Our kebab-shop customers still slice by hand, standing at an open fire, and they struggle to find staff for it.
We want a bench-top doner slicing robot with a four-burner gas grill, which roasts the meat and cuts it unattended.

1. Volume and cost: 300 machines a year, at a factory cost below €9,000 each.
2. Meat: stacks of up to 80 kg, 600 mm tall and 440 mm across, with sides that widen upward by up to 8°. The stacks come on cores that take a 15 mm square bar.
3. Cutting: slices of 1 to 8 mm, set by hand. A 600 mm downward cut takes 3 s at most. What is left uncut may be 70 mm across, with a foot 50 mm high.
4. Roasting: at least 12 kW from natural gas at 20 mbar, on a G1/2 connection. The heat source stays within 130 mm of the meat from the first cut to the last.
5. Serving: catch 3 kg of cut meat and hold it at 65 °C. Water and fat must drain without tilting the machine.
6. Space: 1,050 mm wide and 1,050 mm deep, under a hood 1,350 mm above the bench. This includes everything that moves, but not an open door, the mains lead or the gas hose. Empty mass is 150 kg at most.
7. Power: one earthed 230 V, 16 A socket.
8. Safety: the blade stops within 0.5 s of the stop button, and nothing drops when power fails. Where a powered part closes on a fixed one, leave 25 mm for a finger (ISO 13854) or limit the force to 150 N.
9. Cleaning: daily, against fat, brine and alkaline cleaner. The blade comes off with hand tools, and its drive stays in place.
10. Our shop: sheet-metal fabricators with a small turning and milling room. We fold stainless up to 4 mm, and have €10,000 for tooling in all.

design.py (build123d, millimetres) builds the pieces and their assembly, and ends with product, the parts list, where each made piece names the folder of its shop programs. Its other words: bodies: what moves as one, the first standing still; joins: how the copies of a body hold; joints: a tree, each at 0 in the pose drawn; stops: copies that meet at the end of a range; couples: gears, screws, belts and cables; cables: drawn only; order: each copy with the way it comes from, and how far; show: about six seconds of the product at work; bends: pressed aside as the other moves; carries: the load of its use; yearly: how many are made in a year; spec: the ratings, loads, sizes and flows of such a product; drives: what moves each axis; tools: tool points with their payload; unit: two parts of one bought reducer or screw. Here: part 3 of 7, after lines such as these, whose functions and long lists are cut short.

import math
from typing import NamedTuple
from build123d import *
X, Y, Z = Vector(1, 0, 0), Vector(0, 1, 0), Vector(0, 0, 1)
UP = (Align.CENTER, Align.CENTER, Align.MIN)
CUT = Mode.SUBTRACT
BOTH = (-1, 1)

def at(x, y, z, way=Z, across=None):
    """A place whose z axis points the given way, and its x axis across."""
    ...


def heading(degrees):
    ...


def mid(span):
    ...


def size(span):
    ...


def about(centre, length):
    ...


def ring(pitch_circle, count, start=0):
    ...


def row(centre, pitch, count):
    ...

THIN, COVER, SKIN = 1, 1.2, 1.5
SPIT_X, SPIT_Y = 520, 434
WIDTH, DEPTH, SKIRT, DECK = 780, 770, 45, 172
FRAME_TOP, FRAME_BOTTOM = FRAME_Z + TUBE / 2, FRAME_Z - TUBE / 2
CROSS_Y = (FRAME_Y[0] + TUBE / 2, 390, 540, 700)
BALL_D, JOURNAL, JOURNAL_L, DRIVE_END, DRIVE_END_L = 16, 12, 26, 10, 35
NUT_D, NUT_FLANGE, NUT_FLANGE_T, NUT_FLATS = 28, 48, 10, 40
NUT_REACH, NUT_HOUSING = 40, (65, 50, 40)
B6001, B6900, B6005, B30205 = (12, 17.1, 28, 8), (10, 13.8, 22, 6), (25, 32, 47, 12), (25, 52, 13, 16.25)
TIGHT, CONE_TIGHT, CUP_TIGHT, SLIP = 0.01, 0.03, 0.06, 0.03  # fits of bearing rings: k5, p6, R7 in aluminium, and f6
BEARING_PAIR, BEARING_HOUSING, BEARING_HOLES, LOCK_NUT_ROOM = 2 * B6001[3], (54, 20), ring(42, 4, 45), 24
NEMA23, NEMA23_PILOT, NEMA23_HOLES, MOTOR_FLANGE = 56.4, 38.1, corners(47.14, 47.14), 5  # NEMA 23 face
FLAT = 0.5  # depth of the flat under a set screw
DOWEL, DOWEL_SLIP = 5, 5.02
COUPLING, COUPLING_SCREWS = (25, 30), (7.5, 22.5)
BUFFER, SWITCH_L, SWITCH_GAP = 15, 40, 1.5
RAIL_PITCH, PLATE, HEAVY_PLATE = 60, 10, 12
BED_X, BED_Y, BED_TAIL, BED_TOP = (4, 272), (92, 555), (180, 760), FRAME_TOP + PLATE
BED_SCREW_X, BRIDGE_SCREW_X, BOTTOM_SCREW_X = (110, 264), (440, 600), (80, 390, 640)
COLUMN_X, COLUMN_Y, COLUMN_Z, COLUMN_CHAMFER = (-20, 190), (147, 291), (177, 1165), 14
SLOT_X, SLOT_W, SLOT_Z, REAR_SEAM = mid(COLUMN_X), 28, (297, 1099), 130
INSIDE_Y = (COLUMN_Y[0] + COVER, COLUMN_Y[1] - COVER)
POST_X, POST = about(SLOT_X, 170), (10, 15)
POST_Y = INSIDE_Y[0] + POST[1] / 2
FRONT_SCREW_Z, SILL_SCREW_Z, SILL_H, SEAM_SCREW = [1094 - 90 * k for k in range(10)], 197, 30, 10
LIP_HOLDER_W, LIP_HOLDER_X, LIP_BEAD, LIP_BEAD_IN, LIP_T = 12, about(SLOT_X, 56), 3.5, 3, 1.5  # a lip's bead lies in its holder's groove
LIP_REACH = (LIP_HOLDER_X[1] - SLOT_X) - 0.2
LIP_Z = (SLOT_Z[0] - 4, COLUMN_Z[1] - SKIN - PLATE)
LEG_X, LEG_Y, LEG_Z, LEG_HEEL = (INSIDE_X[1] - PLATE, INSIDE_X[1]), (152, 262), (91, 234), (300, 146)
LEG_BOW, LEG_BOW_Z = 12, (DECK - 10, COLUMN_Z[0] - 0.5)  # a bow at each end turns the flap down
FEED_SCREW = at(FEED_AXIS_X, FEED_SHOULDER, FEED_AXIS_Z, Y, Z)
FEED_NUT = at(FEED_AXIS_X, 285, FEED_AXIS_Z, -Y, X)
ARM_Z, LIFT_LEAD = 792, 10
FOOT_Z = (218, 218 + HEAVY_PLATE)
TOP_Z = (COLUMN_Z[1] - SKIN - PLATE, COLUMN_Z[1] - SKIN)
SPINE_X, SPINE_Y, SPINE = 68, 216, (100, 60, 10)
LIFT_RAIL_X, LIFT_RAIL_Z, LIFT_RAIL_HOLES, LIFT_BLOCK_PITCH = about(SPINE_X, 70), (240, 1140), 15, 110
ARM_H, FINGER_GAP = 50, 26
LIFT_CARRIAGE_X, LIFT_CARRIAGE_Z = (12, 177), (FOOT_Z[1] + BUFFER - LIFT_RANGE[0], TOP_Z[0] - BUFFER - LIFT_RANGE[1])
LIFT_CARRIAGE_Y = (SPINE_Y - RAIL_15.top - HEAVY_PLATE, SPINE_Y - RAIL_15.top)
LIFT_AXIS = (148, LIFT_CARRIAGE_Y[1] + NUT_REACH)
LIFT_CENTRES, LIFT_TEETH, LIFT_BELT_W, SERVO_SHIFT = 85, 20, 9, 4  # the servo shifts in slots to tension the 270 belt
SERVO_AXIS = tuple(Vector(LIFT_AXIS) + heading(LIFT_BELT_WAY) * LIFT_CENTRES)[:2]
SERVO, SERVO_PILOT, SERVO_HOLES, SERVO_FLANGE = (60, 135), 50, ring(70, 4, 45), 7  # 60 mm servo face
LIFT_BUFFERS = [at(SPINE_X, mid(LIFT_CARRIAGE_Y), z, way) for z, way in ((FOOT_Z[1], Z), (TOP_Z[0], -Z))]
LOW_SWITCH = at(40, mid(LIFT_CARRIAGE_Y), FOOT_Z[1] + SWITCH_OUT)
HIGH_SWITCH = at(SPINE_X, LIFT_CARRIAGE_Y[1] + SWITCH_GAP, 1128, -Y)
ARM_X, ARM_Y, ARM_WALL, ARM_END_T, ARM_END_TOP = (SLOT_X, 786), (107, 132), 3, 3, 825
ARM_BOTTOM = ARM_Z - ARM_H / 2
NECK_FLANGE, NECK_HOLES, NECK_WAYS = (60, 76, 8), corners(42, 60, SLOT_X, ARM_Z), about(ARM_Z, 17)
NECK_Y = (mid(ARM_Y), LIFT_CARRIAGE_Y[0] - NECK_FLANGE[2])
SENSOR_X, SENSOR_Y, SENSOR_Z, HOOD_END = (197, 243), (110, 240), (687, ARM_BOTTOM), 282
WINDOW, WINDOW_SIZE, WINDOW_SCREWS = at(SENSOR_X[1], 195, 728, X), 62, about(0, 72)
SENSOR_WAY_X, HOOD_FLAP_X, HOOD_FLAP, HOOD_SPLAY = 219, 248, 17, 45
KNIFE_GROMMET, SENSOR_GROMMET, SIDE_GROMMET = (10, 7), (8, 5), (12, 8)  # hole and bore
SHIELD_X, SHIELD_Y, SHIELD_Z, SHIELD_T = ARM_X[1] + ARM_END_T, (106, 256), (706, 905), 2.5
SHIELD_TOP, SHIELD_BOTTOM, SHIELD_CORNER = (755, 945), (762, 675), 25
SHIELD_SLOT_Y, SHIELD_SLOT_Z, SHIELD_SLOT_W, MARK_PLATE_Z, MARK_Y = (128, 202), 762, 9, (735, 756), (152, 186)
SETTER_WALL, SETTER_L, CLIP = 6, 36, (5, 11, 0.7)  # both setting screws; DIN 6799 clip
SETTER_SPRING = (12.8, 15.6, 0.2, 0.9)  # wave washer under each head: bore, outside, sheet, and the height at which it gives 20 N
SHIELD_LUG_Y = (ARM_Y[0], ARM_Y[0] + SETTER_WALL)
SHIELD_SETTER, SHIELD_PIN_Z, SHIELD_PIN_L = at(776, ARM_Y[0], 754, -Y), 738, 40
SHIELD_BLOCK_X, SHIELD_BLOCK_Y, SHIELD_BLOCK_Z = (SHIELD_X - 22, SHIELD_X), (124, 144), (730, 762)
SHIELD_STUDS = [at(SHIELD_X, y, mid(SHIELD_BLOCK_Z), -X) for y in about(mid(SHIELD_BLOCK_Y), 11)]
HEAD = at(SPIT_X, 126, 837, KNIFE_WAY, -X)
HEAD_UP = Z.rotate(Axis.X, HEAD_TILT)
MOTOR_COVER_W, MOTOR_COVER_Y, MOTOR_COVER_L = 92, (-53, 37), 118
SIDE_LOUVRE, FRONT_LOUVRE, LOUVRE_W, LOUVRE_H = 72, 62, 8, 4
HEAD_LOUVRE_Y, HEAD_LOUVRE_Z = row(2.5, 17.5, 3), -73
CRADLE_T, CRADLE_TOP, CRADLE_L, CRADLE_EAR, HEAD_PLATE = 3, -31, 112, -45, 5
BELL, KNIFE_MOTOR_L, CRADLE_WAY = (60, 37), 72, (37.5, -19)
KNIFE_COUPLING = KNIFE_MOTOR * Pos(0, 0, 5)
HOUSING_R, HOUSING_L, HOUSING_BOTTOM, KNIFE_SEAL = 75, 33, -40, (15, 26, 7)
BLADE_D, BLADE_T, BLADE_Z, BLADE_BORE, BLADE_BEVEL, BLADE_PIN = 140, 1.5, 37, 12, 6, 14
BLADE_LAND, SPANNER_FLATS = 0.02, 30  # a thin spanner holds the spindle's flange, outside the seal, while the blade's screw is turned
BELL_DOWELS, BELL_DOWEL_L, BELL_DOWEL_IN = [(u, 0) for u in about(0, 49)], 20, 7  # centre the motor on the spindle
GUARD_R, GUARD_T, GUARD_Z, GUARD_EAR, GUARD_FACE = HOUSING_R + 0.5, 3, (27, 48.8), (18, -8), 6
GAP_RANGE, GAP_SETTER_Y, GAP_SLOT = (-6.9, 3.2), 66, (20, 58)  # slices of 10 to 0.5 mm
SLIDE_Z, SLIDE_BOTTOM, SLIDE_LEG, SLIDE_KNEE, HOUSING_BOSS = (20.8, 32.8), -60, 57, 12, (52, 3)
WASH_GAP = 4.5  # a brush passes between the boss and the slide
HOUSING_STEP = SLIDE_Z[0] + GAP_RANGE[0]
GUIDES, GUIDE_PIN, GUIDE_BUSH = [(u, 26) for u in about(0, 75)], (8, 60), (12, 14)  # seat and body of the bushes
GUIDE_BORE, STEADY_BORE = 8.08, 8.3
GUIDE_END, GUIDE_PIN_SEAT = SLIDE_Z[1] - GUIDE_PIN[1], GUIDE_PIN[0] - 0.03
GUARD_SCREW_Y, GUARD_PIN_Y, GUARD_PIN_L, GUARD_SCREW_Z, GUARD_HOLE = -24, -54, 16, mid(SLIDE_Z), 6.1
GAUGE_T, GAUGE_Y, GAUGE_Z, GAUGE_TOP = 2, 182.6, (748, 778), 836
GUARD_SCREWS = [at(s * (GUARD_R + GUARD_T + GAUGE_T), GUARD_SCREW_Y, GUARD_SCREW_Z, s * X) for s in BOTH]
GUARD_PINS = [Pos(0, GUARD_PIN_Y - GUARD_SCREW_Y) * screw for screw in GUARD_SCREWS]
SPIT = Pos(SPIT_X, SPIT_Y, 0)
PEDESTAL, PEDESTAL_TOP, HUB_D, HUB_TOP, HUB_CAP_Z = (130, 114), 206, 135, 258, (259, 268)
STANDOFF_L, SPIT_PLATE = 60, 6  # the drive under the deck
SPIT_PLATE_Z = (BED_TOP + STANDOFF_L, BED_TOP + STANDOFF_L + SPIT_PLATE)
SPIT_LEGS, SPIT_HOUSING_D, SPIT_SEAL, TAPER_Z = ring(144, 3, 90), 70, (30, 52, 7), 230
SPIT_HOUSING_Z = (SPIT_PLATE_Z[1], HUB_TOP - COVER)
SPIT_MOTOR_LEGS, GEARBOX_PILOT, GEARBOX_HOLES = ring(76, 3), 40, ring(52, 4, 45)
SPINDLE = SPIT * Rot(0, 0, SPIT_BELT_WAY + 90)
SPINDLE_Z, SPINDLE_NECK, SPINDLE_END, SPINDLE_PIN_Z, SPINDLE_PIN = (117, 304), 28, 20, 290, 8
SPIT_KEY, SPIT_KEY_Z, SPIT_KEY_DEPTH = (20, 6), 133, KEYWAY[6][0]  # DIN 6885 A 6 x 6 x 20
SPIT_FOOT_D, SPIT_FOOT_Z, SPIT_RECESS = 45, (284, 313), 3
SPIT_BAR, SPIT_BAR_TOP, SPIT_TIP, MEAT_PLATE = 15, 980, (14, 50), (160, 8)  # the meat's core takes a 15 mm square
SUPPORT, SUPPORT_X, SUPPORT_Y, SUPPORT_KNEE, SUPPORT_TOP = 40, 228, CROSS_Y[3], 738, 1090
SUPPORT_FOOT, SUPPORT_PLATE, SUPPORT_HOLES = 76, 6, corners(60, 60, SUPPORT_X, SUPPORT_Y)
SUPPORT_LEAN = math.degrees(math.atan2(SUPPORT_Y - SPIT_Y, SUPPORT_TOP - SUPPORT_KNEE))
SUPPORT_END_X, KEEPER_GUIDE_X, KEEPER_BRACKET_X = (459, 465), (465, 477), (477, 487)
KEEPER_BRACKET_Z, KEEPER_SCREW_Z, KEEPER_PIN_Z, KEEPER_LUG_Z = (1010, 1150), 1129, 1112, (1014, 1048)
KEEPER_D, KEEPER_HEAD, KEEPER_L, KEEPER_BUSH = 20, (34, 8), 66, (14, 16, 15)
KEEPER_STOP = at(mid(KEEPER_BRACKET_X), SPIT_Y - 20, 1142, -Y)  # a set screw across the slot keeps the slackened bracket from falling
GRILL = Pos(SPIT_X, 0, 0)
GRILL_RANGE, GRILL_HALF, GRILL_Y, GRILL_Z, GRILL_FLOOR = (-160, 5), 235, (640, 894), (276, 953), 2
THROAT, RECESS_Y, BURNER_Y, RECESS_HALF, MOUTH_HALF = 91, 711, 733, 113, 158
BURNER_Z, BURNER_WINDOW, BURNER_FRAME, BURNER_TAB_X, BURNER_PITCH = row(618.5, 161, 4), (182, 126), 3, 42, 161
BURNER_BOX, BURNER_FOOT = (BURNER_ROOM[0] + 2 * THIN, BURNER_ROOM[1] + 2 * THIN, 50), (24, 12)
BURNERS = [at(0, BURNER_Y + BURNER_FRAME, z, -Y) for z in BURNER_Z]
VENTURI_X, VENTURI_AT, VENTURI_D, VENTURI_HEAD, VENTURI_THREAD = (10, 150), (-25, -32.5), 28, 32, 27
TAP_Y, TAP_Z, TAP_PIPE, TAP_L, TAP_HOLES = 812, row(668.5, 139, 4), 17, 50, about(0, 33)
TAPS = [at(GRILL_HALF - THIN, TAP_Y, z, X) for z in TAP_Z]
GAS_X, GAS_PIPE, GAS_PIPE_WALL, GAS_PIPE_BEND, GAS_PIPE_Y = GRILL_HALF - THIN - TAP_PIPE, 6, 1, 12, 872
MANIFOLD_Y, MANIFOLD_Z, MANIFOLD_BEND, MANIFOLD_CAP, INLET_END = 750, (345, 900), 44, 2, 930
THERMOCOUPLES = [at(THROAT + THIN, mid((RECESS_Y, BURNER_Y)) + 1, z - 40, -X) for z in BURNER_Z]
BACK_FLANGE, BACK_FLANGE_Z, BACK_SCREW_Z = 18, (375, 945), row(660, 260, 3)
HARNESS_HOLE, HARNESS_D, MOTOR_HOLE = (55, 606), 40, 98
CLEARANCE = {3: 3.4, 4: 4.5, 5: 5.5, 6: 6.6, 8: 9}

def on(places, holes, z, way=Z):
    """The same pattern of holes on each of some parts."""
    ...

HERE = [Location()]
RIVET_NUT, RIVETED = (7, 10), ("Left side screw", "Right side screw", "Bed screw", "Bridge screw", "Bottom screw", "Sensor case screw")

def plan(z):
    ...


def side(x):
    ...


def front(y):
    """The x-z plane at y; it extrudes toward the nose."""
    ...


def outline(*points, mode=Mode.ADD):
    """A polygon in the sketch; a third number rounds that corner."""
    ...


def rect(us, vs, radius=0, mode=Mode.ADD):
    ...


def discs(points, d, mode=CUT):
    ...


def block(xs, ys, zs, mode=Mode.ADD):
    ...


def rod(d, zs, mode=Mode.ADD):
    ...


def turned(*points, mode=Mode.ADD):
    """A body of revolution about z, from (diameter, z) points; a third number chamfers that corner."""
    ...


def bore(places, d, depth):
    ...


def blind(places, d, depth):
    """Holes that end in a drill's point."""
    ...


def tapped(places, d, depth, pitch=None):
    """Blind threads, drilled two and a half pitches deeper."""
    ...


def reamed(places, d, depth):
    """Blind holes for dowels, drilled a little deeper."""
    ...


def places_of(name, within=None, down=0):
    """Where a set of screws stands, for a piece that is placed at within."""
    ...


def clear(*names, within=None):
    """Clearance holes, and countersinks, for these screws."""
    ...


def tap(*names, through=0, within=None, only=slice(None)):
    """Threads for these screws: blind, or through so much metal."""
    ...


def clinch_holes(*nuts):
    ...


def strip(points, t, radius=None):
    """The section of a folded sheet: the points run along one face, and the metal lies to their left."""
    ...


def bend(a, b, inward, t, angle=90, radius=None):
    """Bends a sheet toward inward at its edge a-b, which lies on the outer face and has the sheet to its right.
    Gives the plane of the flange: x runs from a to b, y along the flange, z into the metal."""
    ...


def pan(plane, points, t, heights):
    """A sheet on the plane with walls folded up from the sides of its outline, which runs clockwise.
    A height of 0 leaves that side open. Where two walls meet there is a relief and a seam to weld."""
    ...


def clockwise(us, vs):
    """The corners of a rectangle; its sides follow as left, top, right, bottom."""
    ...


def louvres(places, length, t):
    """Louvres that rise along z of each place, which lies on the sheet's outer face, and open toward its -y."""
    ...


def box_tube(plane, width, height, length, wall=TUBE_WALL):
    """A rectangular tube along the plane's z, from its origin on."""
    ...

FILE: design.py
def make_leg():
    (near, far), (end, heel), (low, high) = LEG_Y, LEG_HEEL, LEG_BOW_Z
    with BuildPart() as leg:
        with BuildSketch(side(LEG_X[0])):
            outline((near, LEG_Z[0], 3), (end, LEG_Z[0], 3), (end, low, 5), (end + LEG_BOW, high, 0.5), (end - PLATE, high, 2), (end - PLATE, heel, 2),
                    (far, heel, 5), (far, LEG_Z[1], 3), (near, LEG_Z[1], 3), (near, high), (near - LEG_BOW, high, 0.5), (near, low, 5))
        extrude(amount=PLATE)
        clear("Leg screw", "Foot plate screw", "Feed nut housing screw")
        tap("Right shell screw", through=PLATE, only=slice(-2, None))
    return leg.part


def make_nut_housing():
    length, width, height = NUT_HOUSING
    with BuildPart() as housing:
        block((-NUT_REACH, length - NUT_REACH), about(0, width), (0, height))
        turned((0, 0), (NUT_D + 1, 0), (NUT_D, 0.5), (NUT_D, height), (0, height), mode=CUT)
        tap("Feed nut screw", "Feed nut housing screw", within=FEED_NUT)
    return housing.part


def make_bearing_housing():
    outer, length = BEARING_HOUSING
    with BuildPart() as housing:  # holds two 6001 bearings against the plate that it is screwed to
        turned((B6001[2], -BEARING_PAIR, 0.5), (outer, -BEARING_PAIR, 0.5), (outer, length - BEARING_PAIR, 0.5),
               (LOCK_NUT_ROOM, length - BEARING_PAIR), (LOCK_NUT_ROOM, 0), (B6001[2], 0))
        tap("Feed bearing screw", through=length, within=FEED_SCREW)
    return housing.part


# ---------------------------------------------------------------- Column

def column_outline(inset, right=None):
    """The column's section, so far inside its skin."""
    left, near, far = COLUMN_X[0] + inset, COLUMN_Y[0] + inset, COLUMN_Y[1] - inset
    cut, r = COLUMN_CHAMFER - inset * (2 - math.sqrt(2)), max(2 * COVER - inset, 1.5)
    right = right or COLUMN_X[1] - inset
    return [(right, far, r), (left + cut, far, r), (left, far - cut, r), (left, near + cut, r), (left + cut, near, r), (right, near, r)]


SERVO_SLOTS = [(SERVO_AXIS[0] + u, SERVO_AXIS[1] + v) for u, v in SERVO_HOLES]


def make_foot_plate():
    notch = (REAR_SEAM + 20, LEG_Y[1])
    with BuildPart() as plate:
        with BuildSketch(plan(FOOT_Z[0])):
            outline(*column_outline(COVER, LEG_X[0])[1:], (LEG_X[0], notch[1], 2), (*notch, 6), (notch[0], INSIDE_Y[1], 2))  # notched for the harness
            discs([LIFT_AXIS], LOCK_NUT_ROOM)
            for centres, d in (([SERVO_AXIS], SERVO_PILOT + 0.4), (SERVO_SLOTS, CLEARANCE[5])):
                with Locations(centres):
                    SlotCenterToCenter(SERVO_SHIFT, d, mode=CUT)
        extrude(amount=HEAVY_PLATE)
        clear("Spine foot screw", "Post foot screw", "Lift bearing screw")
        tap("Gusset screw", through=HEAVY_PLATE)
        tap("Foot plate screw", "Left shell screw", "Right shell screw")
        bore(LIFT_BUFFERS[:1], 4, HEAVY_PLATE)
        bore([LOW_SWITCH], 8, SWITCH_L)  # M8 x 1
    return plate.part


def make_top_plate():
    with BuildPart() as plate:
        with BuildSketch(plan(TOP_Z[0])):
            outline(*column_outline(COVER))
            discs([LIFT_AXIS], B6900[2])
        extrude(amount=PLATE)
        clear("Spine top screw", "Post top screw")
        tap("Column cap screw", through=PLATE)
        tap("Left shell screw", "Right shell screw")
        bore(LIFT_BUFFERS[1:], 4, PLATE)
    return plate.part


def make_spine():
    width, depth, wall = SPINE
    with BuildPart() as spine:  # aluminium channel
        block(about(SPINE_X, width), (SPINE_Y, SPINE_Y + depth), (FOOT_Z[1], TOP_Z[0]))
        block(about(SPINE_X, width - 2 * wall), (SPINE_Y + wall, SPINE_Y + depth), (FOOT_Z[1], TOP_Z[0]), CUT)
        tap("Lift rail screw", "Spine chain screw", "Plug clip screw", through=wall)
        tap("Spine foot screw", "Spine top screw")
        bore([HIGH_SWITCH], 8, SWITCH_L)  # M8 x 1
    return spine.part


def make_column_post():
    with BuildPart() as post:
        block(about(POST_X[0], POST[0]), about(POST_Y, POST[1]), (FOOT_Z[1], TOP_Z[0]))
        tap("Left shell screw", through=POST[1])
        tap("Post foot screw", "Post top screw")
    return post.part


def make_sill():
    with BuildPart() as sill:
        block((POST_X[0] - POST[0] / 2, POST_X[1] + POST[0] / 2), about(POST_Y, POST[1]), (FOOT_Z[0] - SILL_H, FOOT_Z[0]))
        clear("Post foot screw")
        tap("Left shell screw", "Right shell screw", through=POST[1], only=slice(12))
    return sill.part


def make_slot_sill():
    with BuildPart() as sill:  # joins both shells under the slot, and carries the lips
        block(about(SLOT_X, 40), about(POST_Y, POST[1]), (FOOT_Z[1], LIP_Z[0]))
        tap("Left shell screw", "Right shell screw", through=POST[1], only=slice(12, 13))
        tap("Post foot screw", only=slice(4, 5))
    return sill.part


def column_shell(points, screws):
    with BuildPart() as shell:
        with BuildSketch(plan(COLUMN_Z[0])) as section:
            strip(points, COVER)
        extrude(section.sketch, amount=TOP_Z[1] - COLUMN_Z[0])
        block(about(SLOT_X, SLOT_W), (COLUMN_Y[0], INSIDE_Y[0]), SLOT_Z, CUT)
        clear(screws)
    return shell.part


def make_left_shell():
    return column_shell([(REAR_SEAM - 0.1, COLUMN_Y[1]), *[p[:2] for p in column_outline(0)[1:5]], (SLOT_X - 0.1, COLUMN_Y[0])], "Left shell screw")


def make_right_shell():
    return column_shell([(SLOT_X + 0.1, COLUMN_Y[0]), (COLUMN_X[1], COLUMN_Y[0]), (COLUMN_X[1], COLUMN_Y[1]), (REAR_SEAM + 0.1, COLUMN_Y[1])], "Right shell screw")


def make_column_floor():
    with BuildPart() as floor:  # keeps fingers from the lift's belt where the column overhangs the base
        with BuildSketch(plan(COLUMN_Z[0])):
            outline(*column_outline(COVER, 20))
        extrude(amount=COVER)
    return floor.part


def make_column_cap():
    with BuildPart() as cap:
        with BuildSketch(plan(TOP_Z[1])):
            outline(*column_outline(0))
        extrude(amount=SKIN)
        clear("Column cap screw")
    return cap.part


def keyhole(x, y, bead, neck, reach):
    """The outline of a bead about x, y, and of the blade that leaves it toward +x."""
    start = math.degrees(math.asin(neck / bead))
    return [(reach, y + neck / 2), *[tuple(Vector(x, y) + heading(start + (180 - start) * k / 6) * bead / 2)[:2] for k in range(13)], (reach, y - neck / 2)]


LIP_BEAD_AT = (LIP_HOLDER_W / 2 - LIP_BEAD_IN, LIP_BEAD_IN - POST[1] / 2)
LIP_SECTION = keyhole(*LIP_BEAD_AT, LIP_BEAD, LIP_T, LIP_REACH)
LIP_HOLDER_SECTION = [*[(s * LIP_HOLDER_W / 2, k * POST[1] / 2) for s, k in ((1, 1), (-1, 1), (-1, -1), (1, -1))],
                      *keyhole(*LIP_BEAD_AT, LIP_BEAD + 0.1, LIP_T + 0.1, LIP_HOLDER_W / 2)[::-1]]
LIP_HOLDER_L = TOP_Z[0] - FOOT_Z[1]
LIP_HOLDERS, LIPS = ([Pos(x, POST_Y, mid(span)) * Rot(0, turn, 0) for x, turn in zip(LIP_HOLDER_X, (0, 180))] for span in ((FOOT_Z[1], TOP_Z[0]), LIP_Z))


def make_slot_lip():
    with BuildPart() as lip:  # two of them close the slot; the neck bends them aside to a radius of 9
        with BuildSketch():
            outline(*LIP_SECTION)
        extrude(amount=size(LIP_Z) / 2, both=True)
    return lip.part


def make_lip_holder():
    with BuildPart() as holder:
        with BuildSketch():
            outline(*LIP_HOLDER_SECTION)
        extrude(amount=LIP_HOLDER_L / 2, both=True)
        tapped([at(0, 0, s * LIP_HOLDER_L / 2, s * Z) for s in BOTH], 4, 12)
    return holder.part

def make_lift_carriage():
    with BuildPart() as carriage:
        with BuildSketch(front(LIFT_CARRIAGE_Y[1])):
            step, (low, high) = LIFT_RAIL_X[1] + 21, about(ARM_Z, 48)
            outline((LIFT_CARRIAGE_X[0], LIFT_CARRIAGE_Z[0], 3), (step, LIFT_CARRIAGE_Z[0], 3), (LIFT_CARRIAGE_X[1], low, 3),
                    (LIFT_CARRIAGE_X[1], high, 3), (step, LIFT_CARRIAGE_Z[1], 3), (LIFT_CARRIAGE_X[0], LIFT_CARRIAGE_Z[1], 3))
            rect((SLOT_X - 25, SLOT_X + 8), about(ARM_Z, 36), 6, CUT)  # the cables' way into the neck
        extrude(amount=HEAVY_PLATE)
        clear("Lift block screw", "Lift nut housing screw")
        tap("Neck screw", "Lead clamp screw", through=HEAVY_PLATE)
        tap("Lift chain screw")
    return carriage.part


# ---------------------------------------------------------------- Arm

ARM_NOTCH = (MOTOR_COVER_W + 0.6, CRADLE_TOP - CRADLE_T)  # width, and its floor in the head's frame
CRADLE_HOLE = at(CRADLE_WAY[0], CRADLE_TOP, CRADLE_WAY[1], Y)  # the knife cable's way
SENSOR_HOLE = at(SENSOR_WAY_X, mid(ARM_Y), ARM_BOTTOM, -Z)
ARM_MITRE = Plane((SLOT_X, mid(ARM_Y), ARM_Z), z_dir=X - Y)


def make_arm_tube():
    with BuildPart() as tube:
        box_tube(Plane(at(ARM_X[0] - ARM_H, mid(ARM_Y), ARM_Z, X)), size(ARM_Y), ARM_H, size(ARM_X) + ARM_H, ARM_WALL)
        split(bisect_by=ARM_MITRE, keep=Keep.TOP)
        with Locations(HEAD):  # the knife head sits in a slanted notch
            block(about(0, ARM_NOTCH[0]), (ARM_NOTCH[1], 0), (-60, 10), CUT)
        bore([SENSOR_HOLE], SENSOR_GROMMET[0], ARM_WALL)
        bore(places_of("Sensor case screw", down=COVER), RIVET_NUT[0], ARM_WALL)
    return tube.part


def make_arm_end():
    with BuildPart() as plate:  # the shield slides on its face, and hooks over its top
        with BuildSketch(side(ARM_X[1])):
            rect(ARM_Y, (ARM_BOTTOM, ARM_END_TOP), 1.5 * ARM_WALL)
        extrude(amount=ARM_END_T)
    return plate.part


def make_neck():
    with BuildPart() as tube:
        box_tube(Plane(at(SLOT_X, NECK_Y[1], ARM_Z, -Y)), size(ARM_Y), ARM_H, size(NECK_Y) + ARM_H, ARM_WALL)
        split(bisect_by=ARM_MITRE, keep=Keep.BOTTOM)
    return tube.part


def make_neck_flange():
    with BuildPart() as flange:
        with BuildSketch(front(LIFT_CARRIAGE_Y[0])):
            rect(about(SLOT_X, NECK_FLANGE[0]), about(ARM_Z, NECK_FLANGE[1]), 5)
            rect(about(SLOT_X, size(ARM_Y) - 2 * ARM_WALL), about(ARM_Z, ARM_H - 2 * ARM_WALL), 1.5, CUT)
        extrude(amount=NECK_FLANGE[2])
        clear("Neck screw")
    return flange.part


def make_sensor_case():
    face = Plane((SENSOR_X[1], 0, 0), -Y, -X)
    with BuildPart() as case:
        pan(face, clockwise((-SENSOR_Y[1], -SENSOR_Y[0]), SENSOR_Z), COVER, [size(SENSOR_X) - 2 * COVER] + 3 * [size(SENSOR_X) - COVER])
        with BuildSketch(Plane(WINDOW)):
            RectangleRounded(WINDOW_SIZE + 0.6, WINDOW_SIZE + 0.6, 5)
        extrude(amount=-COVER, mode=CUT)
        clear("Sensor screw")
        bore(places_of("Sensor case screw"), CLEARANCE[5], COVER)
        bore(places_of("Sensor case screw", down=2 * COVER - size(SENSOR_Z) - COVER), 10, COVER)  # the key's way to them
        bore([at(SENSOR_WAY_X, mid(ARM_Y), ARM_BOTTOM)], SENSOR_GROMMET[0] + 4.5, COVER)
        clinch_holes("Hood nut")
    return case.part


def make_sensor_hood():
    back = SENSOR_Y[1] + COVER
    with BuildPart() as hood:
        with BuildSketch(plan(SENSOR_Z[0])):
            strip([(HOOD_END, back), (SENSOR_X[0], back), (SENSOR_X[0], SENSOR_Y[0])], COVER)
        extrude(amount=size(SENSOR_Z))
        for s, z in zip(BOTH, SENSOR_Z):  # a splayed flap above and below the beam
            a, b = ((x, back, z) for x in (HOOD_FLAP_X, HOOD_END)[::s])
            with BuildSketch(bend(a, b, -Y, COVER, HOOD_SPLAY)) as flap:
                outline((0, 0), (math.dist(a, b), 0), (math.dist(a, b), HOOD_FLAP, 4), (0, HOOD_FLAP, 4))
            extrude(flap.sketch, amount=COVER)
        clear("Hood screw")
    return hood.part


def make_shield():
    outer = SHIELD_X + SHIELD_T
    with BuildPart() as shield:  # faces the sensor across the meat, and catches what the knife throws
        with BuildSketch(front(SHIELD_Y[1])):
            strip([SHIELD_BOTTOM, (outer, SHIELD_Z[0]), (outer, SHIELD_Z[1]), SHIELD_TOP], SHIELD_T)
        extrude(amount=size(SHIELD_Y))
        fillet([e for e in shield.edges().filter_by(GeomType.LINE) if abs(e.length - SHIELD_T) < 0.01 and e.center().X < SHIELD_X - 20], SHIELD_CORNER)
        with BuildSketch(side(SHIELD_X)):
            with Locations((mid(SHIELD_SLOT_Y), SHIELD_SLOT_Z)):
                SlotOverall(size(SHIELD_SLOT_Y), SHIELD_SLOT_W)
        extrude(amount=SHIELD_T, mode=CUT)
    return shield.part


def make_mark_plate():
    (near, far), (low, high) = SHIELD_SLOT_Y, MARK_PLATE_Z
    with BuildPart() as plate:
        with BuildSketch(side(SHIELD_X + SHIELD_T)):
            outline((near - 10, high, 2), (near - 10, high - 7, 2), (near - 1, high - 10, 3), (near - 1, low, 4), (far + 2, low, 4), (far + 2, high, 2))
            with Locations((mid(MARK_Y), mid(MARK_PLATE_Z))):
                SlotOverall(size(MARK_Y), 3, mode=CUT)
        extrude(amount=SKIN)
    return plate.part


def make_shield_hook():
    inner, under = ARM_X[1] - 0.5, ARM_END_TOP + 1
    with BuildPart() as hook:  # takes a pull on the shield off its pin and setting screw
        with BuildSketch(front(mid(ARM_Y) + PLATE / 2)):
            outline((SHIELD_X, under), (SHIELD_X, under + 7), (inner - 4, under + 7, 3), (inner - 4, under - 8, 1), (inner, under - 8, 1), (inner, under))
        extrude(amount=PLATE)
    return hook.part


def make_shield_lug():
    with BuildPart() as lug:
        with BuildSketch(front(SHIELD_LUG_Y[1])):
            left, right = about(SHIELD_SETTER.position.X, 20)
            outline((left, ARM_BOTTOM), (left, SHIELD_BLOCK_Z[0], 5), (right, SHIELD_BLOCK_Z[0], 5), (right, ARM_BOTTOM))
        extrude(amount=SETTER_WALL)
        bore([SHIELD_SETTER], 6.1, SETTER_WALL)
        bore([at(SHIELD_SETTER.position.X, SHIELD_LUG_Y[0], SHIELD_PIN_Z, -Y)], 5, SETTER_WALL)
    return lug.part


def make_shield_block():
    with BuildPart() as slide:
        block(SHIELD_BLOCK_X, SHIELD_BLOCK_Y, SHIELD_BLOCK_Z)
        bore([at(SHIELD_SETTER.position.X, SHIELD_BLOCK_Y[0], SHIELD_SETTER.position.Z, -Y)], 6, size(SHIELD_BLOCK_Y))
        bore([at(SHIELD_SETTER.position.X, SHIELD_BLOCK_Y[0], SHIELD_PIN_Z, -Y)], 6.1, size(SHIELD_BLOCK_Y))
        bore([stud * Rot(180, 0, 0) for stud in SHIELD_STUDS], CLEARANCE[4], size(SHIELD_BLOCK_X))
        with Locations(*SHIELD_STUDS):  # room for the studs' collars
            Cone(4, 0, 4, align=UP, mode=CUT)
    return slide.part


SETTER_GROOVE = about(-SETTER_SPRING[3] - SETTER_WALL - CLIP[2] / 2 - 0.05, CLIP[2] + 0.1)
SETTER_HEAD = (20, 12)


def make_setting_screw():
    d, height = SETTER_HEAD
    with BuildPart() as screw:  # knurled head, spigot for the wave washer, M6 thread, groove for a DIN 6799 clip
        spigot = SETTER_SPRING[0] - 0.3
        turned((0, height), (d, height, 1), (d, 0, 0.5), (spigot, 0), (spigot, -0.5), (6, -0.5), (6, -SETTER_L, 0.6), (0, -SETTER_L))
        turned((CLIP[0], SETTER_GROOVE[0]), (7, SETTER_GROOVE[0]), (7, SETTER_GROOVE[1]), (CLIP[0], SETTER_GROOVE[1]), mode=CUT)
    return screw.part


# ---------------------------------------------------------------- Knife head

def make_cradle():
    half, low, radius = MOTOR_COVER_W / 2 - THIN, CRADLE_TOP - CRADLE_T, 4
    with BuildPart() as cradle:
        with BuildSketch(plan(-CRADLE_L)):
            strip([(half, MOTOR_COVER_Y[0] + 1), (half, CRADLE_TOP), (-half, CRADLE_TOP), (-half, MOTOR_COVER_Y[0] + 1)], CRADLE_T, radius)
        extrude(amount=CRADLE_L + CRADLE_EAR)
        block(about(0, 2 * (half - radius - CRADLE_T - 2)), (low, CRADLE_TOP), (CRADLE_EAR, 0))
        block(about(0, 2 * half), (low, CRADLE_TOP), (CRADLE_EAR + 4, 0))
        tap("Motor cover screw", through=CRADLE_T)
        bore([CRADLE_HOLE], KNIFE_GROMMET[0], CRADLE_T)
    return cradle.part


def make_head_plate():
    half, top, step = MOTOR_COVER_W / 2 - THIN - 0.5, MOTOR_COVER_Y[1] - THIN - 0.5, GUIDES[0][1] - GUIDE_BUSH[1] / 2 - 1
    right = [(half, CRADLE_TOP, 0), (half, step, 2), (BELL[0] / 2, step, 2), (BELL[0] / 2, top, 3)]  # notched for the guide bushes
    with BuildPart() as plate:  # its weld to the cradle's front edge is dressed flush
        with BuildSketch(plan(-HEAD_PLATE)):
            outline((-half, CRADLE_TOP), *right, *[(-x, y, r) for x, y, r in right[:0:-1]])
            discs([(0, 0)], LOCK_NUT_ROOM)
            discs(BELL_DOWELS, CLEARANCE[5])
        extrude(amount=HEAD_PLATE)
        clear("Knife motor screw")
    return plate.part


def make_bell():
    with BuildPart() as bell:  # spaces the motor off and houses the coupling
        block(about(0, BELL[0]), about(0, BELL[0]), (-HEAD_PLATE - BELL[1], -HEAD_PLATE))
        rod(NEMA23_PILOT, (-HEAD_PLATE - BELL[1], -HEAD_PLATE), CUT)
        clear("Knife motor screw")
        bore(on(HERE, BELL_DOWELS, -HEAD_PLATE), DOWEL_SLIP, BELL[1])
        bore([KNIFE_COUPLING * at(BELL[0] / 2, 0, COUPLING_SCREWS[0], X)], 6.5, BELL[0] / 2)
    return bell.part


BOSS_X, BOSS_Y = about(0, HOUSING_BOSS[0]), (HOUSING_BOTTOM, HOUSING_BOSS[0] / 2)


def make_knife_housing():
    with BuildPart() as housing:  # of 304, since alkaline cleaner eats anodised aluminium
        with BuildSketch():
            Circle(HOUSING_R)
            rect(about(0, 2 * HOUSING_R), (-HOUSING_R, 0), mode=CUT)
            outline((-HOUSING_R, 0), (-HOUSING_R, HOUSING_BOTTOM, 3), (HOUSING_R, HOUSING_BOTTOM, 3), (HOUSING_R, 0))
        extrude(amount=HOUSING_STEP)
        with BuildSketch():  # the guard's slide straddles this boss
            rect(BOSS_X, BOSS_Y, HOUSING_BOSS[1])
        extrude(amount=HOUSING_L)
        seal = HOUSING_L - KNIFE_SEAL[2]
        turned((0, 0), (B6001[2] + 1, 0), (B6001[2], 0.5), (B6001[2], BEARING_PAIR), (LOCK_NUT_ROOM, BEARING_PAIR), (LOCK_NUT_ROOM, seal), (KNIFE_SEAL[1], seal),
               (KNIFE_SEAL[1], HOUSING_L - 0.5), (KNIFE_SEAL[1] + 1, HOUSING_L), (0, HOUSING_L), mode=CUT)
        with BuildSketch(plan(SETTER_WALL)):  # room for the gap screw's clip
            rect(about(0, GAP_SLOT[0]), (GAP_SLOT[1], HOUSING_R + 20), 5.5)
        extrude(amount=HOUSING_L, mode=CUT)
        bore([at(0, GAP_SETTER_Y, 0, -Z)], 6.3, SETTER_WALL)
        bore(on(HERE, GUIDES, HOUSING_STEP), GUIDE_BUSH[0], HOUSING_STEP)
        reamed(on(HERE, BELL_DOWELS, 0, -Z), DOWEL, BELL_DOWEL_IN)
        tap("Knife motor screw")
    return housing.part


KNIFE_THREAD, KNIFE_END, KNIFE_FLANGE, KNIFE_TAP = -7, -20, (36, 3), 12


def make_knife_spindle():
    flange = BLADE_Z - KNIFE_FLANGE[1]
    with BuildPart() as spindle:  # M12 x 1 for the lock nut, left-hand M8 for the blade screw
        turned((0, KNIFE_END), (DRIVE_END, KNIFE_END, 0.5), (DRIVE_END, KNIFE_THREAD), (JOURNAL, KNIFE_THREAD, 0.6), (JOURNAL, BEARING_PAIR),
               (KNIFE_SEAL[0], BEARING_PAIR), (KNIFE_SEAL[0], flange), (KNIFE_FLANGE[0], flange, 0.5), (KNIFE_FLANGE[0], BLADE_Z, 0.3),
               (BLADE_BORE - 0.1, BLADE_Z), (BLADE_BORE - 0.1, BLADE_Z + BLADE_T - 0.2), (0, BLADE_Z + BLADE_T - 0.2))
        tapped([Pos(0, 0, BLADE_Z + BLADE_T - 0.2)], 8, KNIFE_TAP)
        block(about(0, DRIVE_END), (DRIVE_END / 2 - FLAT, DRIVE_END), (KNIFE_END, KNIFE_THREAD - 2), CUT)
        bore([Pos(BLADE_PIN, 0, BLADE_Z)], 3, KNIFE_FLANGE[1])
        for s in BOTH:
            block(about(0, KNIFE_FLANGE[0]), (s * SPANNER_FLATS / 2, s * KNIFE_FLANGE[0]), (flange, BLADE_Z), CUT)
    return spindle.part


def make_blade():
    with BuildPart() as blade:  # flat toward the meat, bevelled behind
        turned((BLADE_BORE, 0), (BLADE_D - 2 * BLADE_BEVEL, 0), (BLADE_D, BLADE_T - BLADE_LAND), (BLADE_D, BLADE_T), (BLADE_BORE, BLADE_T))
        bore([Pos(BLADE_PIN, 0, BLADE_T)], 3.3, BLADE_T)
    return blade.part


BLADE_SCREW_L, BLADE_SCREW_RELIEF = 10, (6.4, 2)


def make_blade_screw():
    neck, relief = BLADE_SCREW_RELIEF
    with BuildPart() as screw:  # left-hand M8, turned by a pin key
        turned((0, 3), (20, 3, 1), (20, 0), (neck, 0), (neck, -relief), (8, -relief), (8, -BLADE_SCREW_L, 0.8), (0, -BLADE_SCREW_L))
        bore([Pos(u, 0, 3) for u in about(0, 13)], 2.5, 3)
    return screw.part


def make_guard_band():
    low, outer = HOUSING_BOTTOM + 2, GUARD_R + GUARD_T
    with BuildPart() as band:
        with BuildSketch(plan(GUARD_Z[0])):
            Circle(outer)
            Circle(GUARD_R, mode=CUT)
            rect(about(0, 2 * outer), (-outer, 0), mode=CUT)
            with Locations([(s * mid((GUARD_R, outer)), low / 2) for s in BOTH]):
                Rectangle(GUARD_T, -low)
        extrude(amount=size(GUARD_Z))
        for s in BOTH:
            block((s * GUARD_R, s * outer), (SLIDE_BOTTOM, GUARD_EAR[1]), (GUARD_EAR[0], 2 * GUARD_SCREW_Z - GUARD_EAR[0]))
        bore(GUARD_SCREWS, GUARD_HOLE, GAUGE_T + GUARD_T)
        with BuildSketch(side(-outer)):  # each ear drops over a pin of the slide
            with Locations((SLIDE_BOTTOM, GUARD_SCREW_Z)):
                SlotCenterToCenter(2 * (GUARD_PIN_Y - SLIDE_BOTTOM), DOWEL + 0.2)
        extrude(amount=2 * outer, mode=CUT)
    return band.part


def make_guard_face():
    outer = GUARD_R + GUARD_T
    with BuildPart() as face:  # it ends high enough to clear a cone that widens upward by 8 degrees
        with BuildSketch(plan(GUARD_Z[1])):
            Circle(outer)
            rect(about(0, 2 * outer), (-outer, GUARD_FACE), mode=CUT)
        extrude(amount=SKIN)
    return face.part


def make_guard_slide():
    notch = HOUSING_BOSS[0] / 2 + WASH_GAP
    right = [(SLIDE_LEG, SLIDE_BOTTOM, 0), (SLIDE_LEG, SLIDE_KNEE, 8), (notch, SLIDE_KNEE, 3), (notch, notch, 6)]
    with BuildPart() as slide:  # the nut of the gap screw, which carries guard and gauge
        with BuildSketch(plan(SLIDE_Z[0])):
            Circle(GUARD_R)
            rect(about(0, 2 * GUARD_R), (-GUARD_R, 0), mode=CUT)
            rect(about(0, 2 * GUARD_R), (SLIDE_BOTTOM, 0))
            outline(*right, *[(-x, y, r) for x, y, r in right[::-1]], mode=CUT)
            discs([(0, GAP_SETTER_Y)], 6)
            discs(GUIDES, GUIDE_PIN_SEAT)
        extrude(amount=size(SLIDE_Z))
        bore(GUARD_SCREWS, 6, GAUGE_T + GUARD_T + GUARD_R - SLIDE_LEG)
        bore(GUARD_PINS, DOWEL, GAUGE_T + GUARD_T + GUARD_R - SLIDE_LEG)
    return slide.part


def slide_bush(way):
    seat, body = GUIDE_BUSH
    back, fore = GUIDE_END + GAP_RANGE[1], HOUSING_STEP - 0.4
    with BuildPart() as bush:  # its back is the slide's front stop
        turned((way, back), (body, back, 0.5), (body, 0), (seat + 0.03, 0), (seat + 0.03, fore, 0.5), (way, fore))
    return bush.part


def make_guide_bush():
    return slide_bush(GUIDE_BORE)


def make_steady_bush():
    return slide_bush(STEADY_BORE)


def make_gauge():
    half = GUARD_R + GUARD_T + GAUGE_T
    fold = GAUGE_Y - 2 * GAUGE_T
    screw, pin = ((HEAD * places[0]).position for places in (GUARD_SCREWS, GUARD_PINS))
    with BuildPart() as gauge:  # the meat slides on its face, and the blade stands one slice proud of it
        with BuildSketch(plan(GAUGE_Z[0])):
            strip([(half, fold - 1), (half, GAUGE_Y), (-half, GAUGE_Y), (-half, fold - 1)], GAUGE_T)
        extrude(amount=size(GAUGE_Z))
        for x in (-half, half - GAUGE_T):
            with BuildSketch(side(x)):
                outline((fold - 1, GAUGE_Z[0]), (fold - 1, GAUGE_TOP, 5), (screw.Y - 13, GAUGE_TOP, 8), (screw.Y - 13, 800, 10), (fold - 14, GAUGE_Z[0], 4))
                discs([(screw.Y, screw.Z)], GUARD_HOLE)
                mouth = screw + HEAD_UP * 30  # each cheek slides up onto a pin of the slide, which fixes its angle
                SlotCenterPoint((mouth.Y, mouth.Z), (pin.Y, pin.Z), DOWEL + 0.1, mode=CUT)
            extrude(amount=GAUGE_T)
    return gauge.part


GUARD_SCREW_L, GUARD_SCREW_SHANK, GUARD_SCREW_HEAD = 16, 3, (18, 18)


def make_guard_screw():
    d, height = GUARD_SCREW_HEAD
    with BuildPart() as screw:  # flange, knurled grip, plain shank and M6 thread
        turned((0, height), (d, height, 1), (d, 3), (24, 3, 0.5), (24, 0, 0.3), (6, 0), (6, -GUARD_SCREW_L, 0.6), (0, -GUARD_SCREW_L))
    return screw.part


SIDE_LOUVRES = [at(s * MOTOR_COVER_W / 2, y, HEAD_LOUVRE_Z, s * X, -s * Z) for s in BOTH for y in HEAD_LOUVRE_Y]
FRONT_LOUVRES = [at(0, y, -MOTOR_COVER_L, -Z, -X) for y in HEAD_LOUVRE_Y]


def make_motor_cover():
    top, half, length = Plane((0, MOTOR_COVER_Y[1], 0), X, -Y), MOTOR_COVER_W / 2, MOTOR_COVER_L - 0.3
    with BuildPart() as cover:  # one side is folded from the top and one from the end, so that the brake's punch has room
        pan(top, clockwise((0, half), (-MOTOR_COVER_L, length - MOTOR_COVER_L)), THIN, [0, 0] + 2 * [size(MOTOR_COVER_Y)])
        pan(plan(-MOTOR_COVER_L), clockwise((-half, 0), MOTOR_COVER_Y), THIN, 2 * [length] + [0, 0])
        block(about(0, MOTOR_COVER_W), (MOTOR_COVER_Y[0], ARM_NOTCH[1] + 0.5), (CRADLE_EAR + 2, 0), CUT)  # steps over the arm
        louvres(SIDE_LOUVRES, SIDE_LOUVRE, THIN)
        louvres(FRONT_LOUVRES, FRONT_LOUVRE, THIN)
        clear("Motor cover screw")
    return cover.part


# ---------------------------------------------------------------- Spit

def make_spit_bridge():
    with BuildPart() as bridge:
        with BuildSketch(plan(FRAME_TOP)):
            rect(about(0, size(BRIDGE_SCREW_X) + 24), (CROSS_Y[1] - 17 - SPIT_Y, CROSS_Y[2] + 12 - SPIT_Y), 8)
            Circle(50, mode=CUT)
        extrude(amount=PLATE)
        clear("Bridge screw", within=SPIT)
        bore(on(HERE, SPIT_LEGS, BED_TOP), 6, PLATE)
    return bridge.part


def make_spit_plate():
    with BuildPart() as plate:
        with BuildSketch(plan(SPIT_PLATE_Z[0])):
            outline(*[(x, y, 12) for x, y in ring(192, 3, 90)])
            Circle(B6005[2] / 2 - 2.5, mode=CUT)
        extrude(amount=SPIT_PLATE)
        clear("Spit plate screw", "Spit housing screw")
    return plate.part


def make_spit_motor_plate():
    with BuildPart() as plate:  # its slots let the belt be tensioned, and it lifts out through the cabinet's floor
        with BuildSketch(plan(-SPIT_PLATE)):
            Circle(MOTOR_HOLE / 2 - 1)
            Circle(GEARBOX_PILOT / 2 + 0.2, mode=CUT)
            with Locations(*SPIT_MOTOR_LEGS):
                SlotOverall(12, CLEARANCE[6], mode=CUT)
        extrude(amount=SPIT_PLATE)
        clear("Gearbox screw")
    return plate.part


def make_spit_housing():
    low, high = SPIT_HOUSING_Z
    with BuildPart() as housing:  # seats for a 6005, a 30205 and the seal
        turned((B6005[2], low, 0.5), (SPIT_HOUSING_D, low, 0.5), (SPIT_HOUSING_D, high, 0.5), (B30205[1] - CUP_TIGHT, high, 0.5),
               (B30205[1] - CUP_TIGHT, TAPER_Z), (42, TAPER_Z), (42, low + B6005[3]), (B6005[2], low + B6005[3]))
        tap("Spit housing screw", "Hub shell screw")
    return housing.part


SPINDLE_COLLAR = (45, HUB_CAP_Z[0], HUB_CAP_Z[1] - SKIN)


def make_spit_spindle():
    (low, high), (collar, under, over), seat = SPINDLE_Z, SPINDLE_COLLAR, TAPER_Z + B30205[3]
    with BuildPart() as spindle:
        turned((0, low), (SPINDLE_END, low, 0.8), (SPINDLE_END, SPIT_PLATE_Z[0]), (B6005[0] - SLIP, SPIT_PLATE_Z[0], 0.8), (B6005[0] - SLIP, TAPER_Z - 4),
               (B30205[0] + CONE_TIGHT, TAPER_Z - 2), (B30205[0] + CONE_TIGHT, seat),
               (SPIT_SEAL[0], seat), (SPIT_SEAL[0], under), (collar, under, 0.3), (collar, over, 0.3), (SPINDLE_NECK, over), (SPINDLE_NECK, high, 1.5), (0, high))
        with BuildSketch(Plane(at(SPINDLE_END / 2, 0, SPIT_KEY_Z, X, Z))):
            SlotOverall(*SPIT_KEY)
        extrude(amount=-SPIT_KEY_DEPTH, mode=CUT)
        bore([at(0, SPINDLE_NECK / 2, SPINDLE_PIN_Z, Y)], SPINDLE_PIN, SPINDLE_NECK)
        tap("Hub cap screw", through=over - under)
    return spindle.part


def make_pedestal():
    with BuildPart() as pedestal:
        pan(Plane((0, 0, PEDESTAL_TOP), X, -Z), clockwise(about(0, PEDESTAL[0]), about(0, PEDESTAL[1])), SKIN, 4 * [PEDESTAL_TOP - DECK])
        bore([Pos(0, 0, PEDESTAL_TOP)], SPIT_HOUSING_D + 2, SKIN)
    return pedestal.part


SPUN_RADIUS = 2


def spun_cup(height, t, hole):
    """A cup with its flat on z = 0 and its rim up; it is fitted upside down."""
    with BuildSketch(Plane.XZ) as sketch:
        strip([(hole / 2, 0), (HUB_D / 2, 0), (HUB_D / 2, height)], t, SPUN_RADIUS)
    revolve(sketch.sketch, Axis.Z)


HUB_SHELL, HUB_SHELL_HOLE = at(0, 0, HUB_TOP, -Z), SPINDLE_COLLAR[0] + 3
HUB_CAP, HUB_CAP_HOLE = at(0, 0, HUB_CAP_Z[1], -Z), SPINDLE_NECK + 0.4


def make_hub_shell():
    with BuildPart() as shell:
        spun_cup(HUB_TOP - PEDESTAL_TOP, COVER, HUB_SHELL_HOLE)
        clear("Hub shell screw", within=SPIT * HUB_SHELL)
    return shell.part


def make_hub_cap():
    with BuildPart() as cap:  # turns with the spindle and sheds the fat
        spun_cup(size(HUB_CAP_Z), SKIN, HUB_CAP_HOLE)
        clear("Hub cap screw", within=SPINDLE * HUB_CAP)
    return cap.part


FOOT_SLOT = (SPINDLE_PIN + 0.2, SPINDLE_PIN_Z + SPINDLE_PIN / 2 + 0.5)


def make_spit_foot():
    low, high = SPIT_FOOT_Z
    with BuildPart() as foot:  # the recess on top takes the bar's weld
        turned((SPINDLE_NECK + 0.2, low, 1), (SPIT_FOOT_D, low, 1), (SPIT_FOOT_D, high, 1), (34, high), (34, high - SPIT_RECESS), (0, high - SPIT_RECESS),
               (0, SPINDLE_Z[1]), (SPINDLE_NECK + 0.2, SPINDLE_Z[1]))
        block(about(0, FOOT_SLOT[0]), about(0, SPIT_FOOT_D), (low, FOOT_SLOT[1]), CUT)
    return foot.part


def make_spit_bar():
    with BuildPart() as bar:
        block(about(0, SPIT_BAR), about(0, SPIT_BAR), (SPIT_FOOT_Z[1] - SPIT_RECESS, SPIT_BAR_TOP))
    return bar.part


SPIT_TIP_CONE = 12


def make_spit_tip():
    d, length = SPIT_TIP
    with BuildPart() as tip:
        turned((0, 0), (d, 0, 1.5), (d, length - SPIT_TIP_CONE), (4, length), (0, length))
    return tip.part


def make_meat_plate():
    with BuildPart() as plate:
        with BuildSketch():
            Circle(MEAT_PLATE[0] / 2)
            Rectangle(SPIT_BAR + 0.5, SPIT_BAR + 0.5, mode=CUT)
        extrude(amount=MEAT_PLATE[1])
    return plate.part


# ---------------------------------------------------------------- Top support

SUPPORT_WAY = Z.rotate(Axis.X, SUPPORT_LEAN)
SUPPORT_POST_L = SUPPORT_KNEE - DECK - SUPPORT_PLATE
SUPPORT_SLANT_L = math.hypot(SUPPORT_Y - SPIT_Y, SUPPORT_TOP - SUPPORT_KNEE)
SUPPORT_BEAM_L = SUPPORT_END_X[0] - SUPPORT_X


def mitred_tube(length, start, end):
    """Square tube along z; each cut leans by (about x, about y) degrees."""
    with BuildPart() as tube:
        box_tube(plan(-SUPPORT), SUPPORT, SUPPORT, length + 2 * SUPPORT)
        split(bisect_by=Plane(Rot(*start, 0)), keep=Keep.TOP)
        split(bisect_by=Plane(Pos(0, 0, length) * Rot(*end, 0)), keep=Keep.BOTTOM)
    return tube.part


def make_support_post():
    return mitred_tube(SUPPORT_POST_L, (0, 0), (SUPPORT_LEAN / 2, 0))


def make_support_slant():
    return mitred_tube(SUPPORT_SLANT_L, (-SUPPORT_LEAN / 2, 0), (0, 45))


def make_support_beam():
    return mitred_tube(SUPPORT_BEAM_L, (0, -45), (0, 0))


def make_support_foot():
    with BuildPart() as foot:
        with BuildSketch():
            RectangleRounded(SUPPORT_FOOT, SUPPORT_FOOT, 5)
            Circle(4, mode=CUT)  # vents the tube
        extrude(amount=SUPPORT_PLATE)
        clear("Support screw", within=Pos(SUPPORT_X, SUPPORT_Y, DECK))
    return foot.part


def make_support_end():
    with BuildPart() as plate:
        with BuildSketch(side(SUPPORT_END_X[0])):
            rect(about(SPIT_Y, 60), (SUPPORT_TOP - 32, SUPPORT_TOP + 48), 5)
        extrude(amount=size(SUPPORT_END_X))
    return plate.part


def make_keeper_guide():
    with BuildPart() as guide:
        block(KEEPER_GUIDE_X, about(SPIT_Y, 30), (SUPPORT_TOP - 26, SUPPORT_TOP + 48))
        bore([at(KEEPER_GUIDE_X[1], SPIT_Y, z, X) for z in (KEEPER_SCREW_Z, KEEPER_PIN_Z)], 8, size(KEEPER_GUIDE_X))  # M8 above, a dowel below
    return guide.part


def make_keeper_bracket():
    with BuildPart() as bracket:
        with BuildSketch(side(KEEPER_BRACKET_X[0])):
            rect(about(SPIT_Y, 40), KEEPER_BRACKET_Z, 5)
            rect(about(SPIT_Y, 8.4), (KEEPER_PIN_Z - 22, KEEPER_BRACKET_Z[1] + 10), 4, CUT)
        extrude(amount=size(KEEPER_BRACKET_X))
        bore([KEEPER_STOP], 5, SPIT_Y - KEEPER_STOP.position.Y)
    return bracket.part


def make_keeper_lug():
    with BuildPart() as lug:  # forked: the spit's tip goes in through the mouth, and the keeper can't
        with BuildSketch():
            Circle(17)
            rect((KEEPER_BRACKET_X[1] - SPIT_X, 0), about(0, 34))
            Circle(KEEPER_D / 2 + 0.25, mode=CUT)
            rect((0, 20), about(0, SPIT_TIP[0] + 1), mode=CUT)
        extrude(amount=SUPPORT_PLATE)
    return lug.part


KEEPER_BORE, KEEPER_SEAT = (KEEPER_BUSH[1] - 0.25, 46), (KEEPER_BUSH[1], KEEPER_BUSH[2] + 3)


def make_keeper():
    d, height = KEEPER_HEAD
    with BuildPart() as keeper:  # drops through both lugs and over the spit's tip
        turned((0, height), (d, height, 1), (d, 0, 0.5), (KEEPER_D, 0), (KEEPER_D, -KEEPER_L, 0.8), (0, -KEEPER_L))
        blind([at(0, 0, -KEEPER_L, -Z)], *KEEPER_BORE)
        bore([at(0, 0, -KEEPER_L, -Z)], *KEEPER_SEAT)
    return keeper.part


# ---------------------------------------------------------------- Grill

SIDE_Z = (GRILL_Z[0] + GRILL_FLOOR, GRILL_Z[1] - THIN)
MOUTH = [(MOUTH_HALF, GRILL_Y[0]), (RECESS_HALF, RECESS_Y)]


def grill_side():
    """The right side with its reflector; the left one is its mirror image."""
    with BuildSketch(plan(SIDE_Z[0])) as section:
        strip([(THROAT, BURNER_Y), (THROAT, RECESS_Y), *MOUTH[::-1], (GRILL_HALF, GRILL_Y[0]), (GRILL_HALF, GRILL_Y[1]),
               (GRILL_HALF - BACK_FLANGE, GRILL_Y[1])], THIN)
    extrude(section.sketch, amount=size(SIDE_Z))
    for zs in ((SIDE_Z[0], BACK_FLANGE_Z[0]), (BACK_FLANGE_Z[1], SIDE_Z[1])):
        block((0, GRILL_HALF), (GRILL_Y[1] - 2 * THIN, GRILL_Y[1]), zs, CUT)
    clinch_holes("Grill back nut")
    near, far = (Vector(p) for p in MOUTH)
    bore([at(*tuple((near + far) / 2)[:2], z, Z.cross(far - near).normalized(), Z) for z in (SIDE_Z[0] + 22, SIDE_Z[1] - 18)], 5, THIN)

def make_grill_right_side():
    with BuildPart() as wall:
        grill_side()
        clear("Tap screw", "Handle screw")
        bore([tap_place * Pos(0, 0, THIN) for tap_place in TAPS], 12, THIN)
        bore([at(GRILL_HALF, TAP_Y, MANIFOLD_Z[0], X)], 8, THIN)
        bore([probe * Pos(0, 0, THIN) for probe in THERMOCOUPLES], 6.3, THIN)
    return wall.part


def make_grill_left_side():
    with BuildPart() as wall:
        grill_side()
        mirror(about=Plane.YZ, mode=Mode.REPLACE)
    return wall.part


def grill_plan(half, back):
    """The outline of roof and floor, clockwise from the front left corner."""
    return [(-half, GRILL_Y[0]), (-half, back), (half, back), (half, GRILL_Y[0]), *MOUTH, *[(-x, y) for x, y in MOUTH[::-1]]]


def make_grill_roof():
    with BuildPart() as roof:  # drawn from below, where x runs the other way
        pan(Plane((0, 0, GRILL_Z[1]), -X, -Z), grill_plan(GRILL_HALF + THIN, GRILL_Y[1] + THIN), THIN, [12, 0, 12, 0, 0, 0, 0, 0])
        clinch_holes("Upper wing nut")
    return roof.part


def make_grill_floor():
    with BuildPart() as floor:
        with BuildSketch(plan(GRILL_Z[0])):
            outline(*grill_plan(GRILL_HALF, GRILL_Y[1] + THIN))
            with Locations([(x, y) for x in (-165, -40, 40, 165) for y in row(820, 20, 5)]):  # air for the burners
                SlotOverall(60, 8, mode=CUT)
        extrude(amount=GRILL_FLOOR)
        clinch_holes("Bearer nut", "Lower wing nut")
    return floor.part


def make_grill_back():
    with BuildPart() as back:
        with BuildSketch(front(GRILL_Y[1] + THIN)):
            rect(about(0, 2 * GRILL_HALF), (SIDE_Z[0] + 0.3, SIDE_Z[1] - 0.3))
            with Locations([(x, z) for x in row(0, 90, 4) for z in row(900, 16, 4)]):
                SlotOverall(70, 6, mode=CUT)
            discs([(GAS_X, MANIFOLD_Z[0])], 21.5)
        extrude(amount=THIN)
        clear("Grill back screw")
    return back.part


def make_burner_frame():
    with BuildPart() as frame:
        with BuildSketch(front(BURNER_Y + BURNER_FRAME)):
            rect(about(0, 2 * RECESS_HALF), SIDE_Z)
            for z in BURNER_Z:
                rect(about(0, BURNER_WINDOW[0]), about(z, BURNER_WINDOW[1]), 2, CUT)
        extrude(amount=BURNER_FRAME)
        tap("Burner screw", through=BURNER_FRAME)
    return frame.part


def make_burner_box():
    (width, height, depth), (wide, reach) = BURNER_BOX, BURNER_FOOT
    with BuildPart() as box:  # open toward +z, where the plaques lie; its corners are welded gastight, and the beads left out
        pan(plan(-depth), clockwise(about(0, width), about(0, height)), THIN, 2 * [depth, depth - 2 * THIN])
        for s in BOTH:  # a foot on each long wall, staggered so that neighbours share a bar
            a, b = ((s * x, s * (height / 2 - THIN), -2 * THIN) for x in about(BURNER_TAB_X, wide))
            with BuildSketch(bend(b, a, s * Y, THIN)):
                outline((0, 0), (wide, 0), (wide, reach, 3), (0, reach, 3))
            extrude(amount=THIN)
        bore(places_of("Burner screw", GRILL * BURNERS[0])[:2], CLEARANCE[3], THIN)
        bore([at(width / 2, *VENTURI_AT, X)], VENTURI_D + 0.2, THIN)
    return box.part
